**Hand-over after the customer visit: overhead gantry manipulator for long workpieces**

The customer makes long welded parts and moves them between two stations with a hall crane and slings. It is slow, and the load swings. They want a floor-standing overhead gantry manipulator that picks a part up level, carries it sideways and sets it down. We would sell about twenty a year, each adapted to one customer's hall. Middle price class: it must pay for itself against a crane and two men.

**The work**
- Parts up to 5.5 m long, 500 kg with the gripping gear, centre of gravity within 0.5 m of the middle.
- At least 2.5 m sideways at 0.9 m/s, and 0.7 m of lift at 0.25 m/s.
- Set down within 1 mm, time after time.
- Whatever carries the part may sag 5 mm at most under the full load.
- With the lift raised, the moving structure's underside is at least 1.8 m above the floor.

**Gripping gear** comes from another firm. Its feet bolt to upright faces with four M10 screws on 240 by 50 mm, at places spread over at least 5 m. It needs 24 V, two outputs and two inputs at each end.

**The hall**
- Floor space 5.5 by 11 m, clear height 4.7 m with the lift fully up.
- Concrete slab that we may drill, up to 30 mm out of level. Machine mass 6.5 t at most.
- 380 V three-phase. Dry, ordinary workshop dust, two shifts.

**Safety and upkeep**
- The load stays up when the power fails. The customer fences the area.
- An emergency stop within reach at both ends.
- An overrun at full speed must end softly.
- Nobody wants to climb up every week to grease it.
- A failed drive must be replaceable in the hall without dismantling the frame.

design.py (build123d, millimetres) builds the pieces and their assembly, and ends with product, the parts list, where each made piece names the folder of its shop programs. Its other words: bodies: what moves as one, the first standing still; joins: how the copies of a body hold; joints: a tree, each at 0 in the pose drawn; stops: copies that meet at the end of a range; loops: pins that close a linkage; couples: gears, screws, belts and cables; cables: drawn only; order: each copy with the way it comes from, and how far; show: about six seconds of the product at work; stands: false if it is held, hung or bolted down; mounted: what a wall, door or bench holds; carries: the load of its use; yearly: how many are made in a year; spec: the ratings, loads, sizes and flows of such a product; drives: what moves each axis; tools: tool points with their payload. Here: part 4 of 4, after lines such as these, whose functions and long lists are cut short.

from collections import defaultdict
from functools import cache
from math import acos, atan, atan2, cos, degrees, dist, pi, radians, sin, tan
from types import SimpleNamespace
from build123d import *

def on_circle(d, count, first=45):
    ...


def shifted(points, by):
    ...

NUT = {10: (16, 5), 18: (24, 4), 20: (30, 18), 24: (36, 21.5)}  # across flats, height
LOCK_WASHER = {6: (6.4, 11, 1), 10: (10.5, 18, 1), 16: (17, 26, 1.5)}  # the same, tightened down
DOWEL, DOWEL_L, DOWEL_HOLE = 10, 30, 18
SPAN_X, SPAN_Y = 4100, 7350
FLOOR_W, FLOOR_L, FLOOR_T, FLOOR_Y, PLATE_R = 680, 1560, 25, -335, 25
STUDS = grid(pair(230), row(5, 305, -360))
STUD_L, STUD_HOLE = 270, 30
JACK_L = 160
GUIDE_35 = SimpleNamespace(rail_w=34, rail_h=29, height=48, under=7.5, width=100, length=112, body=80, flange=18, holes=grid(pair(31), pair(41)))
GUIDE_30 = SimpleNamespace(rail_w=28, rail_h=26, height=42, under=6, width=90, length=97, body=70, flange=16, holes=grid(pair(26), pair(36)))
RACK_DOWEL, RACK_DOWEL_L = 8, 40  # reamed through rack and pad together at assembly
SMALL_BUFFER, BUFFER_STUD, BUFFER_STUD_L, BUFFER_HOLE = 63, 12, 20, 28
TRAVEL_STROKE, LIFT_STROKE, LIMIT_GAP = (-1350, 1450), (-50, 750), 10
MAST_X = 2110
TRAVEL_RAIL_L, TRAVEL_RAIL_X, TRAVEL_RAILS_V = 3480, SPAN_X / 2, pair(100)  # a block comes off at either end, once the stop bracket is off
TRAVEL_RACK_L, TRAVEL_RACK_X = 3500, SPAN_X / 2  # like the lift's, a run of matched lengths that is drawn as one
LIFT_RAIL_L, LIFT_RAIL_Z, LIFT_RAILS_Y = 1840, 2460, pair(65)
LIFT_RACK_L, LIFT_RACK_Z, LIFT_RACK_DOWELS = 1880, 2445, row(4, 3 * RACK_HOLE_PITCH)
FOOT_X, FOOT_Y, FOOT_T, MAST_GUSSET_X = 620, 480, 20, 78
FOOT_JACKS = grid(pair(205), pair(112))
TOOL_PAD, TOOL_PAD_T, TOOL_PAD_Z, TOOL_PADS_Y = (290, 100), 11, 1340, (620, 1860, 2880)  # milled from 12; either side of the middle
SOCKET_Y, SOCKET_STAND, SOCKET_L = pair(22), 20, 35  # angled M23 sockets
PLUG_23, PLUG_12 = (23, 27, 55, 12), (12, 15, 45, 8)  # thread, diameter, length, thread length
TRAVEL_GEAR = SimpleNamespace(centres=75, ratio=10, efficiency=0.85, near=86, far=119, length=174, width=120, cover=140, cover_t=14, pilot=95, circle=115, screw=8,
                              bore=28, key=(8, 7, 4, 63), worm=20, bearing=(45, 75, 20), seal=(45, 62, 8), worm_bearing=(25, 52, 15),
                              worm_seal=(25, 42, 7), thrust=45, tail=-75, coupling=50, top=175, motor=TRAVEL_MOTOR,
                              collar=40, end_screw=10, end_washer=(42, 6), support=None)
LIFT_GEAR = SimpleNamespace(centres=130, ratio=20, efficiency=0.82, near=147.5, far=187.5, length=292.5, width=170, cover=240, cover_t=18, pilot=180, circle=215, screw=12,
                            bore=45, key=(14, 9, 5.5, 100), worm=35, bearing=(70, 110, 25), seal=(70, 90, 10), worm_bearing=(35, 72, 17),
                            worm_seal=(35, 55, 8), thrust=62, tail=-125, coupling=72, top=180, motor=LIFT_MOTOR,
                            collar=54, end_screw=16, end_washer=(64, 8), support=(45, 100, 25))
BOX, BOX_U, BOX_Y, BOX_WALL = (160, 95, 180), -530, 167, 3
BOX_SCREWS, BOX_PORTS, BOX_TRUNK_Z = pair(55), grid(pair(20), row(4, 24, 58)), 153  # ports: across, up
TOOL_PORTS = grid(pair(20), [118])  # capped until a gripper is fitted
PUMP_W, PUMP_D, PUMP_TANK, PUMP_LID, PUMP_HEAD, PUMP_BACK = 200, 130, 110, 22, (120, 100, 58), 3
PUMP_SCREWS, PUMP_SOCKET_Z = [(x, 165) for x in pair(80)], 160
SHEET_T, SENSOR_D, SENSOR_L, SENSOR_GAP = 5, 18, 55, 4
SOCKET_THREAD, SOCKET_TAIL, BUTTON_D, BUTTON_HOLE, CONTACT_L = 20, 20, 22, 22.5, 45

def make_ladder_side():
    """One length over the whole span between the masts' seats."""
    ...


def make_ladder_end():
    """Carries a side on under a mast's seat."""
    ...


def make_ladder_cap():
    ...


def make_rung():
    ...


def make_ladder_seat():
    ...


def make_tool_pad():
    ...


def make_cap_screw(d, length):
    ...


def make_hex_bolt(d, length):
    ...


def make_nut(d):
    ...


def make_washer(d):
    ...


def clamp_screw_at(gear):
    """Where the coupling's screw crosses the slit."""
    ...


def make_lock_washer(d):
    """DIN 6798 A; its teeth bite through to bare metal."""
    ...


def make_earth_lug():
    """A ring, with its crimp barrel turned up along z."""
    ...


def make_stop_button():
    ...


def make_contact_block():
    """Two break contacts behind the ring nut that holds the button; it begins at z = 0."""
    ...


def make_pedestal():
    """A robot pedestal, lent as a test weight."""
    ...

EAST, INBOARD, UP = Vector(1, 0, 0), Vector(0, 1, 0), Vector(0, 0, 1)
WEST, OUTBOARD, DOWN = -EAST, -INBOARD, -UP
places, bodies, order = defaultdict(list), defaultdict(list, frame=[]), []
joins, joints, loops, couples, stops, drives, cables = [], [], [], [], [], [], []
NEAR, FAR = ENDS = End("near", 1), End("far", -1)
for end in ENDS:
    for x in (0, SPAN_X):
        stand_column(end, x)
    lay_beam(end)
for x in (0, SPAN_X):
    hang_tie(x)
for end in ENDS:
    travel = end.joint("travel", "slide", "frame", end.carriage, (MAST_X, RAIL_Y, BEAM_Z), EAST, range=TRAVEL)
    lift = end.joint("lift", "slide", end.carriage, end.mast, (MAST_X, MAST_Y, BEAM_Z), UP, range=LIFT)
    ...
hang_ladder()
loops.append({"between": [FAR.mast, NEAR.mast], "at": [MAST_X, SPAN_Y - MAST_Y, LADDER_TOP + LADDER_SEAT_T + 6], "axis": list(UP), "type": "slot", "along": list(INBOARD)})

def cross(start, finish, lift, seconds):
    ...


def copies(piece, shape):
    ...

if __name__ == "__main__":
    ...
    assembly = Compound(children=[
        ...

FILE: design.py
        *copies("Stop button", make_stop_button()),  # Stop button
        *copies("Contact block", make_contact_block()),  # Contact block
        *copies("Lock washer M6", make_lock_washer(6)),  # Lock washer M6
        *copies("Earth lug", make_earth_lug()),  # Earth lug
        *copies("Earth screw", make_cap_screw(6, 8)),  # Earth screw
        *copies("Ladder side", make_ladder_side()),  # Ladder side
        *copies("Ladder end", make_ladder_end()),  # Ladder end
        *copies("Rung", make_rung()),  # Rung
        *copies("Ladder cap", make_ladder_cap()),  # Ladder cap
        *copies("Tool pad", make_tool_pad()),  # Tool pad
        *copies("Ladder seat", make_ladder_seat()),  # Ladder seat
        *copies("Levelling nut", make_nut(24)),  # Levelling nut
        *copies("Levelling bolt", make_hex_bolt(24, 60)),  # Levelling bolt
        *copies("Yellow test weight", make_pedestal()),  # Yellow test weight
        *copies("Rusty test weight", make_pedestal()),  # Rusty test weight
        *copies("Nut M20", make_nut(20)),  # Nut M20
        *copies("Nut M24", make_nut(24)),  # Nut M24
        *copies("Screw M5x25", make_cap_screw(5, 25)),  # Screw M5x25
        *copies("Screw M6x10", make_cap_screw(6, 10)),  # Screw M6x10
        *copies("Screw M6x12", make_cap_screw(6, 12)),  # Screw M6x12
        *copies("Screw M6x16", make_cap_screw(6, 16)),  # Screw M6x16
        *copies("Screw M6x20", make_cap_screw(6, 20)),  # Screw M6x20
        *copies("Screw M6x25", make_cap_screw(6, 25)),  # Screw M6x25
        *copies("Screw M6x30", make_cap_screw(6, 30)),  # Screw M6x30
        *copies("Screw M8x20", make_cap_screw(8, 20)),  # Screw M8x20
        *copies("Screw M8x25", make_cap_screw(8, 25)),  # Screw M8x25
        *copies("Screw M8x30", make_cap_screw(8, 30)),  # Screw M8x30
        *copies("Screw M8x35", make_cap_screw(8, 35)),  # Screw M8x35
        *copies("Screw M8x50", make_cap_screw(8, 50)),  # Screw M8x50
        *copies("Screw M10x25", make_cap_screw(10, 25)),  # Screw M10x25
        *copies("Screw M10x30", make_cap_screw(10, 30)),  # Screw M10x30
        *copies("Screw M10x40", make_cap_screw(10, 40)),  # Screw M10x40
        *copies("Screw M12x16", make_cap_screw(12, 16)),  # Screw M12x16
        *copies("Screw M12x30", make_cap_screw(12, 30)),  # Screw M12x30
        *copies("Screw M12x35", make_cap_screw(12, 35)),  # Screw M12x35
        *copies("Screw M12x40", make_cap_screw(12, 40)),  # Screw M12x40
        *copies("Screw M16x35", make_cap_screw(16, 35)),  # Screw M16x35
        *copies("Screw M16x40", make_cap_screw(16, 40)),  # Screw M16x40
        *copies("Screw M16x45", make_cap_screw(16, 45)),  # Screw M16x45
        *copies("Screw M20x70", make_cap_screw(20, 70)),  # Screw M20x70
        *copies("Washer M6", make_washer(6)),  # Washer M6
        *copies("Washer M10", make_washer(10)),  # Washer M10
        *copies("Washer M12", make_washer(12)),  # Washer M12
        *copies("Washer M16", make_washer(16)),  # Washer M16
        *copies("Washer M20", make_washer(20)),  # Washer M20
        *copies("Washer M24", make_washer(24)),  # Washer M24
    ])


# ---------------------------------------------------------------- the product

WHITE, YELLOW_ZINC, BLACK, BRIGHT = "#d8d8dc paint", "#9a9640 zinc", "blackened steel", "steel"
PAYLOAD = 500  # kg
PITCH = {5: 0.8, 6: 1, 8: 1.25, 10: 1.5, 12: 1.75, 24: 3}


def made(finish, *names, material="mild steel S235"):
    return {name: {"folder": name.lower().replace(" ", "_"), "material": material, "finish": finish} for name in names}


def thread(male, d, start, way, length, pitch=None):
    return {"male": male, "d": d, "pitch": pitch or PITCH[d], "from": list(Vector(start)), "to": list(Vector(start) + way * length)}


def bought(name, material, finish, grams, threads=()):
    return {"bought": name, "material": material, "finish": finish, "grams": grams, **({"threads": list(threads)} if threads else {})}


def block_threads(guide):
    return [thread(False, 10, (x, y, guide.height), DOWN, guide.flange) for x, y in guide.holes]


def drive_pieces(name, gear, reducer, servo, paint, grams):
    """The parts of one bought worm reducer and one bought servo motor."""
    motor, steel = gear.motor, "bearing steel 100Cr6"
    flange = [thread(False, motor.screw, (gear.centres + x, gear.top, z), OUTBOARD, 22) for x, z in on_circle(motor.circle, 4)]
    mounting = [thread(False, gear.screw, (x, y, gear.width / 2), DOWN, gear.cover_t) for x, y in on_circle(gear.circle, 4)]
    sockets = [thread(True, PLUG_23[0], (motor.side / 2 + SOCKET_STAND, y, motor.socket_z + motor.socket_way * SOCKET_L), DOWN * motor.socket_way, 14, 1) for y in SOCKET_Y]
    clamp = [thread(False, 6, clamp_screw_at(gear) + WEST, WEST, 15)]
    parts = {"reducer housing": (reducer, "aluminium A356", paint, flange), "reducer cover": (reducer, "aluminium A356", "aluminium", mounting),
             "worm wheel": (reducer, "phosphor bronze", "brass", ()), "worm": (reducer, "case-hardening steel 16MnCr5", BRIGHT, clamp),
             "wheel bearing": (reducer, steel, BRIGHT, ()), "worm bearing": (reducer, steel, BRIGHT, ()), "thrust bearing": (reducer, steel, BRIGHT, ()),
             "wheel seal": (reducer, "rubber NBR", "black rubber", ()), "worm seal": (reducer, "rubber NBR", "black rubber", ()),
             "motor case": (servo, "aluminium 6063-T6", "#1c1e24 paint", sockets), "motor stator": (servo, "electrical steel M270-35A", "copper", ()),
             "motor rotor": (servo, "steel C45", BRIGHT, ()), "motor bearing": (servo, steel, BRIGHT, ()), "motor encoder": (servo, "FR4", "green plastic", ())}
    return {f"{name} {part}": bought(unit, material, finish, g, threads) for (part, (unit, material, finish, threads)), g in zip(parts.items(), grams)}


LIFT_SERVO = "AC servo motor 180 flange, 380 V 5 kW, 23.9 N m at 2000 rpm, with 24 V 32 N m brake and absolute encoder"
FELT_UNIT, PUMP_UNIT = "felt lubricating pinion, module 3, 16 teeth, on its axle", "electric oil pump 24 V 25 W, 2 litres, with level switch"
STOP_UNIT = "emergency stop button 22 mm, with ring nut and two break contacts 24 V 3 A"
BOX_UNIT = "junction box IP65 with terminal rail, ten M12 sockets and one M23"
pieces = {
    **made("#35312e paint", "Floor plate"),
    **made(WHITE, "Base plate", "Front column", "Rear column", "Outrigger", "Outrigger cap", "Strut", "Base gusset", "Head gusset", "Column cap",
           "Near beam", "Far beam", "Beam cap", "Beam seat", "Travel rail pad", "Travel rack pad", "Stop pad",
           "Tie", "Tie end", "Tie pad", "Tie flange", "Brace", "Brace pad", "Brace flange",
           "Near carriage plate", "Far carriage plate", "Cheek", "Bridge", "Shelf", "Standoff", "Travel adjuster", "Lift adjuster",
           "Mast", "Mast foot", "Mast head", "Buffer yoke", "Mast gusset", "Lift lug", "Lift rail pad", "Lift rack pad", "Ladder side", "Ladder end", "Ladder cap", "Rung", "Ladder seat"),
    **made(WHITE, "Trough", "Chain arm", "Dog", "Rear dog", "Sensor hanger", "Switch post", "Flag", "Connector plate"),
    **made("#6e7030 steel", "Tool pad"),  # milled, under rust-proofing oil
    **made(BRIGHT, "Block shim"),
    **made(YELLOW_ZINC, "Manifold plate", "Push block", "Travel striker"),
    **made(WHITE, "Stop bracket", material="steel C45"),
    **made(BLACK, "Bearing spacer", material="steel C45"),
    **made(BLACK, "Striker", "Bearing flange"),
    **made("zinc steel", "Travel end washer", "Lift end washer", material="steel C45"),
    **made(BRIGHT, "Travel pinion", "Lift pinion", material="case-hardening steel 16MnCr5"),
    **{name: {"bought": f"ISO4762 {name.split()[1]}"} for name in places if name.startswith("Screw ")},  # those that an axis shakes go in with thread locker
    **{name: {"bought": f"ISO7089 {name.split()[1]}", "finish": BLACK} for name in places if name.startswith("Washer ")},
    **{name: {"bought": f"ISO4032 {name.split()[1]}", "finish": BLACK} for name in places if name.startswith("Nut ")},
    "Stud": {"bought": f"ROD M24x{STUD_L}", "finish": BLACK},
    "Jack bolt": {"bought": f"ISO4017 M24x{JACK_L}", "finish": BLACK},
    "Cap jack": {"bought": "ISO4017 M16x70", "finish": BLACK},
    "Push bolt": {"bought": "ISO4017 M10x40", "finish": BLACK},
    "Push nut": {"bought": "ISO4035 M10", "finish": BLACK},
    "Levelling bolt": {"bought": "ISO4017 M24x60", "finish": YELLOW_ZINC},
    "Levelling nut": {"bought": "ISO4032 M24", "finish": YELLOW_ZINC},
    **{name: {"bought": f"ISO2338 {d}x{length}"} for name, d, length in (("Cheek dowel", DOWEL, DOWEL_L), ("Datum pin", DOWEL, DOWEL_L), ("Rack dowel", RACK_DOWEL, RACK_DOWEL_L))},
    **{f"Pinion bearing {ring}": bought("ball bearing 6309-2RS, 45 x 100 x 25", "bearing steel 100Cr6", BRIGHT, grams) for ring, grams in (("inner", 240), ("outer", 590))},
    "Anchor": bought("wedge anchor M12 with nut and washer", "bolt steel 23MnB4", "zinc steel", 75),
    "Travel key": bought("parallel key DIN 6885 A 8x7x63", "steel C45", BRIGHT, 27),
    "Lift key": bought("parallel key DIN 6885 A 14x9x100", "steel C45", BRIGHT, 96),
    "Buffer": bought("cellular polyurethane buffer 80 x 80, 700 J, with M12 stud", "TPU", "black plastic", 400, [thread(True, BUFFER_STUD, (0, 0, 0), DOWN, BUFFER_STUD_L)]),
    "Small buffer": bought("cellular polyurethane buffer 63 x 63, 340 J, with M12 stud", "TPU", "#7a4644 plastic", 200, [thread(True, BUFFER_STUD, (0, 0, 0), DOWN, BUFFER_STUD_L)]),
    "Travel rail": bought(f"profile guide rail HGR35 x {TRAVEL_RAIL_L}", "bearing steel 100Cr6", BRIGHT, 21900),
    "Lift rail": bought(f"profile guide rail HGR30 x {LIFT_RAIL_L}", "bearing steel 100Cr6", BRIGHT, 8200),
    "Travel block": bought("recirculating ball guide block HGW35CC", "bearing steel 100Cr6", BRIGHT, 1560, block_threads(GUIDE_35)),
    "Lift block": bought("recirculating ball guide block HGW30CC", "bearing steel 100Cr6", BRIGHT, 1090, block_threads(GUIDE_30)),
    **{name: bought(f"helical rack module 3, 29 x 29 x {length}, hardened and ground", "steel C45", BLACK, round(5.7 * length))
       for name, length in (("Travel rack", TRAVEL_RACK_L), ("Lift rack", LIFT_RACK_L))},
    "Felt pinion": bought(FELT_UNIT, "felt", "#d9d2b8 felt", 22),
    **{name: bought(FELT_UNIT, "steel C45", "zinc steel", grams, [thread(True, 10, (0, 0, 0), DOWN, 15)]) for name, grams in (("Felt axle", 110), ("Long felt axle", 135))},
    **drive_pieces("Travel", TRAVEL_GEAR, "servo worm reducer size 75, 10:1", "AC servo motor 130 flange, 380 V 1.5 kW 4.8 N m, with absolute encoder",
                   "#c4c6c8 paint", (4300, 600, 2400, 1500, 250, 130, 260, 15, 8, 2400, 3900, 2300, 200, 60)),
    **drive_pieces("Lift", LIFT_GEAR, "servo worm reducer size 130, 20:1", LIFT_SERVO,
                   "#20242e paint", (24000, 3500, 9500, 5000, 850, 290, 580, 40, 15, 5200, 8500, 5600, 370, 70)),
    "Lift motor brake": bought(LIFT_SERVO, "steel C45", "zinc steel", 3800),
    **{name: bought("energy chain 45 x 105, least bend radius 125, with end brackets", "PA6-GF30", "black plastic", grams)
       for name, grams in (("Outer link", 125), ("Inner link", 135), ("Chain bracket", 130))},
    "Pump head": bought(PUMP_UNIT, "ABS", "#d9a021 plastic", 1900, [thread(True, PLUG_12[0], (side.X * PUMP_HEAD[0] / 2, PUMP_D / 2, PUMP_SOCKET_Z), side, PLUG_12[3], 1) for side in (EAST, WEST)]),
    "Pump tank": bought(PUMP_UNIT, "PC", "clear", 290),
    "Travel manifold": bought("oil manifold with five metering valves", "aluminium 6061-T6", "aluminium", 200),
    "Lift manifold": bought("oil manifold with nine metering valves", "aluminium 6061-T6", "aluminium", 320),
    "Junction box": bought(BOX_UNIT, "aluminium A380", "#b9b9b6 paint", 1400, [thread(False, 6, (x, 0, 0), UP, 12) for x in BOX_SCREWS]
                           + [thread(True, PLUG_12[0], (BOX[0] / 2, y, z), EAST, PLUG_12[3], 1) for y, z in BOX_PORTS + TOOL_PORTS] + [thread(True, PLUG_23[0], (BOX[0] / 2, 0, BOX_TRUNK_Z), EAST, PLUG_23[3], 1)]),
    "Terminal rail": bought(BOX_UNIT, "PA6 V0", "grey plastic", 220),
    # Encoder and signal cables have 17- and 19-pole inserts in the same M23 plugs and sockets
    "Plug M23": bought("keyed round plug M23, 630 V 30 A", "zinc", "chrome", 110, [thread(False, PLUG_23[0], (0, 0, 0), UP, PLUG_23[3], 1)]),
    "Plug M12": bought("keyed round plug M12, 4 poles, 60 V 4 A", "PA6", "black plastic", 15, [thread(False, PLUG_12[0], (0, 0, 0), UP, PLUG_12[3], 1)]),
    "Socket cap": bought("screw cap M12", "PA6", "black plastic", 1, [thread(False, PLUG_12[0], (0, 0, 0), UP, PLUG_12[3], 1)]),
    "Sensor": bought("inductive proximity sensor M18, flush, 24 V PNP, normally closed, 8 mm range", "brass C360", "chrome", 55, [thread(True, SENSOR_D, (0, 0, 0), UP, SENSOR_L, 1)]),
    "Sensor nut": bought("thin nut M18x1", "brass C360", "chrome", 8, [thread(False, SENSOR_D, (0, 0, 0), UP, NUT[18][1], 1)]),
    "Panel socket": bought("keyed panel socket M23, 630 V 30 A, with M20 thread", "zinc", "chrome", 70, [thread(True, SOCKET_THREAD, (0, 0, 0), DOWN, SOCKET_TAIL, 1.5)]),
    "Earth screw": {"bought": "ISO4762 M6x8"},
    "Earth lug": bought("crimped ring lug M6, 2.5 to 6 mm2", "copper", "zinc steel", 3),
    **{f"Lock washer M{d}": bought(f"serrated lock washer DIN 6798 A {LOCK_WASHER[d][0]}", "spring steel", "zinc steel", grams) for d, grams in ((6, 0.4), (10, 1.2), (16, 3.4))},
    "Trough grommet": bought("open grommet for an 80 mm hole", "rubber EPDM", "black rubber", 16),
    "Seat grommet": bought("sleeve grommet for an 80 mm hole", "rubber EPDM", "black rubber", 32),
    "Post grommet": bought("sleeve grommet for a 36 mm hole", "rubber EPDM", "black rubber", 14),
    "Stop button": bought(STOP_UNIT, "PA6", "red plastic", 45, [thread(True, BUTTON_D, (0, 0, 0), DOWN, 20, 1)]),
    "Contact block": bought(STOP_UNIT, "PA6 V0", "black plastic", 30, [thread(False, BUTTON_D, (0, 0, 0), UP, 17, 1)]),
    "Yellow test weight": {**bought("robot pedestal, as a test weight", "mild steel S235", "#d9a021 paint", 105000), "prop": True},
    "Rusty test weight": {**bought("unpainted robot pedestal, as a test weight", "mild steel S235", "#4a362e paint", 105000), "prop": True},
}
for name, points, thickness in (("Floor plate", shifted(STUDS, (0, -FLOOR_Y)), FLOOR_T), ("Mast foot", FOOT_JACKS, FOOT_T)):
    pieces[name]["threads"] = [thread(False, 24, (x, y, 0), UP, thickness) for x, y in points]

product = {
    "name": "Four-column twin-lift gantry manipulator",
    "yearly": 20,
    "pieces": pieces,
    "bodies": dict(bodies),
    "joins": joins,  # weld beads, and the steel shims that go under a seat or foot once it is levelled, are not drawn
    "joints": joints,
    "loops": loops,
    "couples": couples,
    "stops": stops,
    "drives": drives,
    "tools": [{"on": "Ladder side-1", "at": [MAST_X, SPAN_Y / 2, TOOL_PAD_Z], "payload_kg": PAYLOAD}],
    # The cabinet is left out, with its main switch, a 40 A breaker, a fuse for each drive and one for each 24 V branch; so is the fence.
    # Its cables plug into the connector plate on each rear column. For each end:
    # Earth, 6 mm2 from the cabinet's bar: the main terminal on the column, under the plate, which no plug interrupts. Green 6 mm2 leads
    #   bond the column to the plate and to the beam, and the plate through the chain to the carriage's shelf.
    # 380 V three-phase, 14 A (18 A peak) from the lift drive: lift motor, by the first 13 mm cable (4 x 2.5 mm2). Its earth core
    #   goes to the motor's case, and by a branch to the plate. The drive's torque limit is set to 30 N m, to spare the teeth.
    # 24 V, 1.7 A from the lift drive's brake output, through the safety relay: lift brake, by a screened pair in the same cable.
    # 380 V three-phase, 4 A (12 A peak) from the travel drive: travel motor and its earth, by the 10 mm cable (4 x 1.5 mm2).
    # 5 V, 0.2 A from each drive: its motor's absolute encoder, by an 8 mm screened cable.
    # 24 V, 3 A from the cabinet's supply: the junction box, by the second 13 mm cable (18 x 0.75 mm2); from there, by 5 mm leads,
    #   two oil pumps from relay outputs, and six sensors. Each axis has an origin sensor, to a controller input, and a limit sensor for
    #   each end, which opens that way's overtravel input on the drive and stays open through the buffer's stroke.
    # 24 V, 2 A from a fuse of its own, two outputs and two inputs: the two capped sockets on the box, by six cores of the same cable.
    #   They are for a gripper, which comes with its own lead or chain down the mast.
    # 24 V, two channels from the safety relay: the stop button's break contacts, by the sixth socket. They stop all four drives,
    #   close both brakes and then take the torque off.
    # The 4 mm white ones are oil lines. Leads and lines are tied down every 150 mm; the ties are not drawn
    "cables": cables,
    "order": order,
    "show": [*cross(0, -27, (0, LIFT_STROKE[0]), 1.2), {"move": {"near lift": 400}, "seconds": 1.8},
             *cross(-27, 60, (400, 400), 2.4), *cross(60, 0, (400, 0), 1.8)],
    "carries": [{"on": [name for name in bodies[NEAR.mast] if name.startswith("Ladder side")], "newtons": 10 * PAYLOAD}],
    "stands": False,
    "mounted": [name for name in bodies["frame"] if name.startswith(("Floor plate", "Anchor"))],
    "spec": {"grams": 5300000,
             "volts": 380},
}
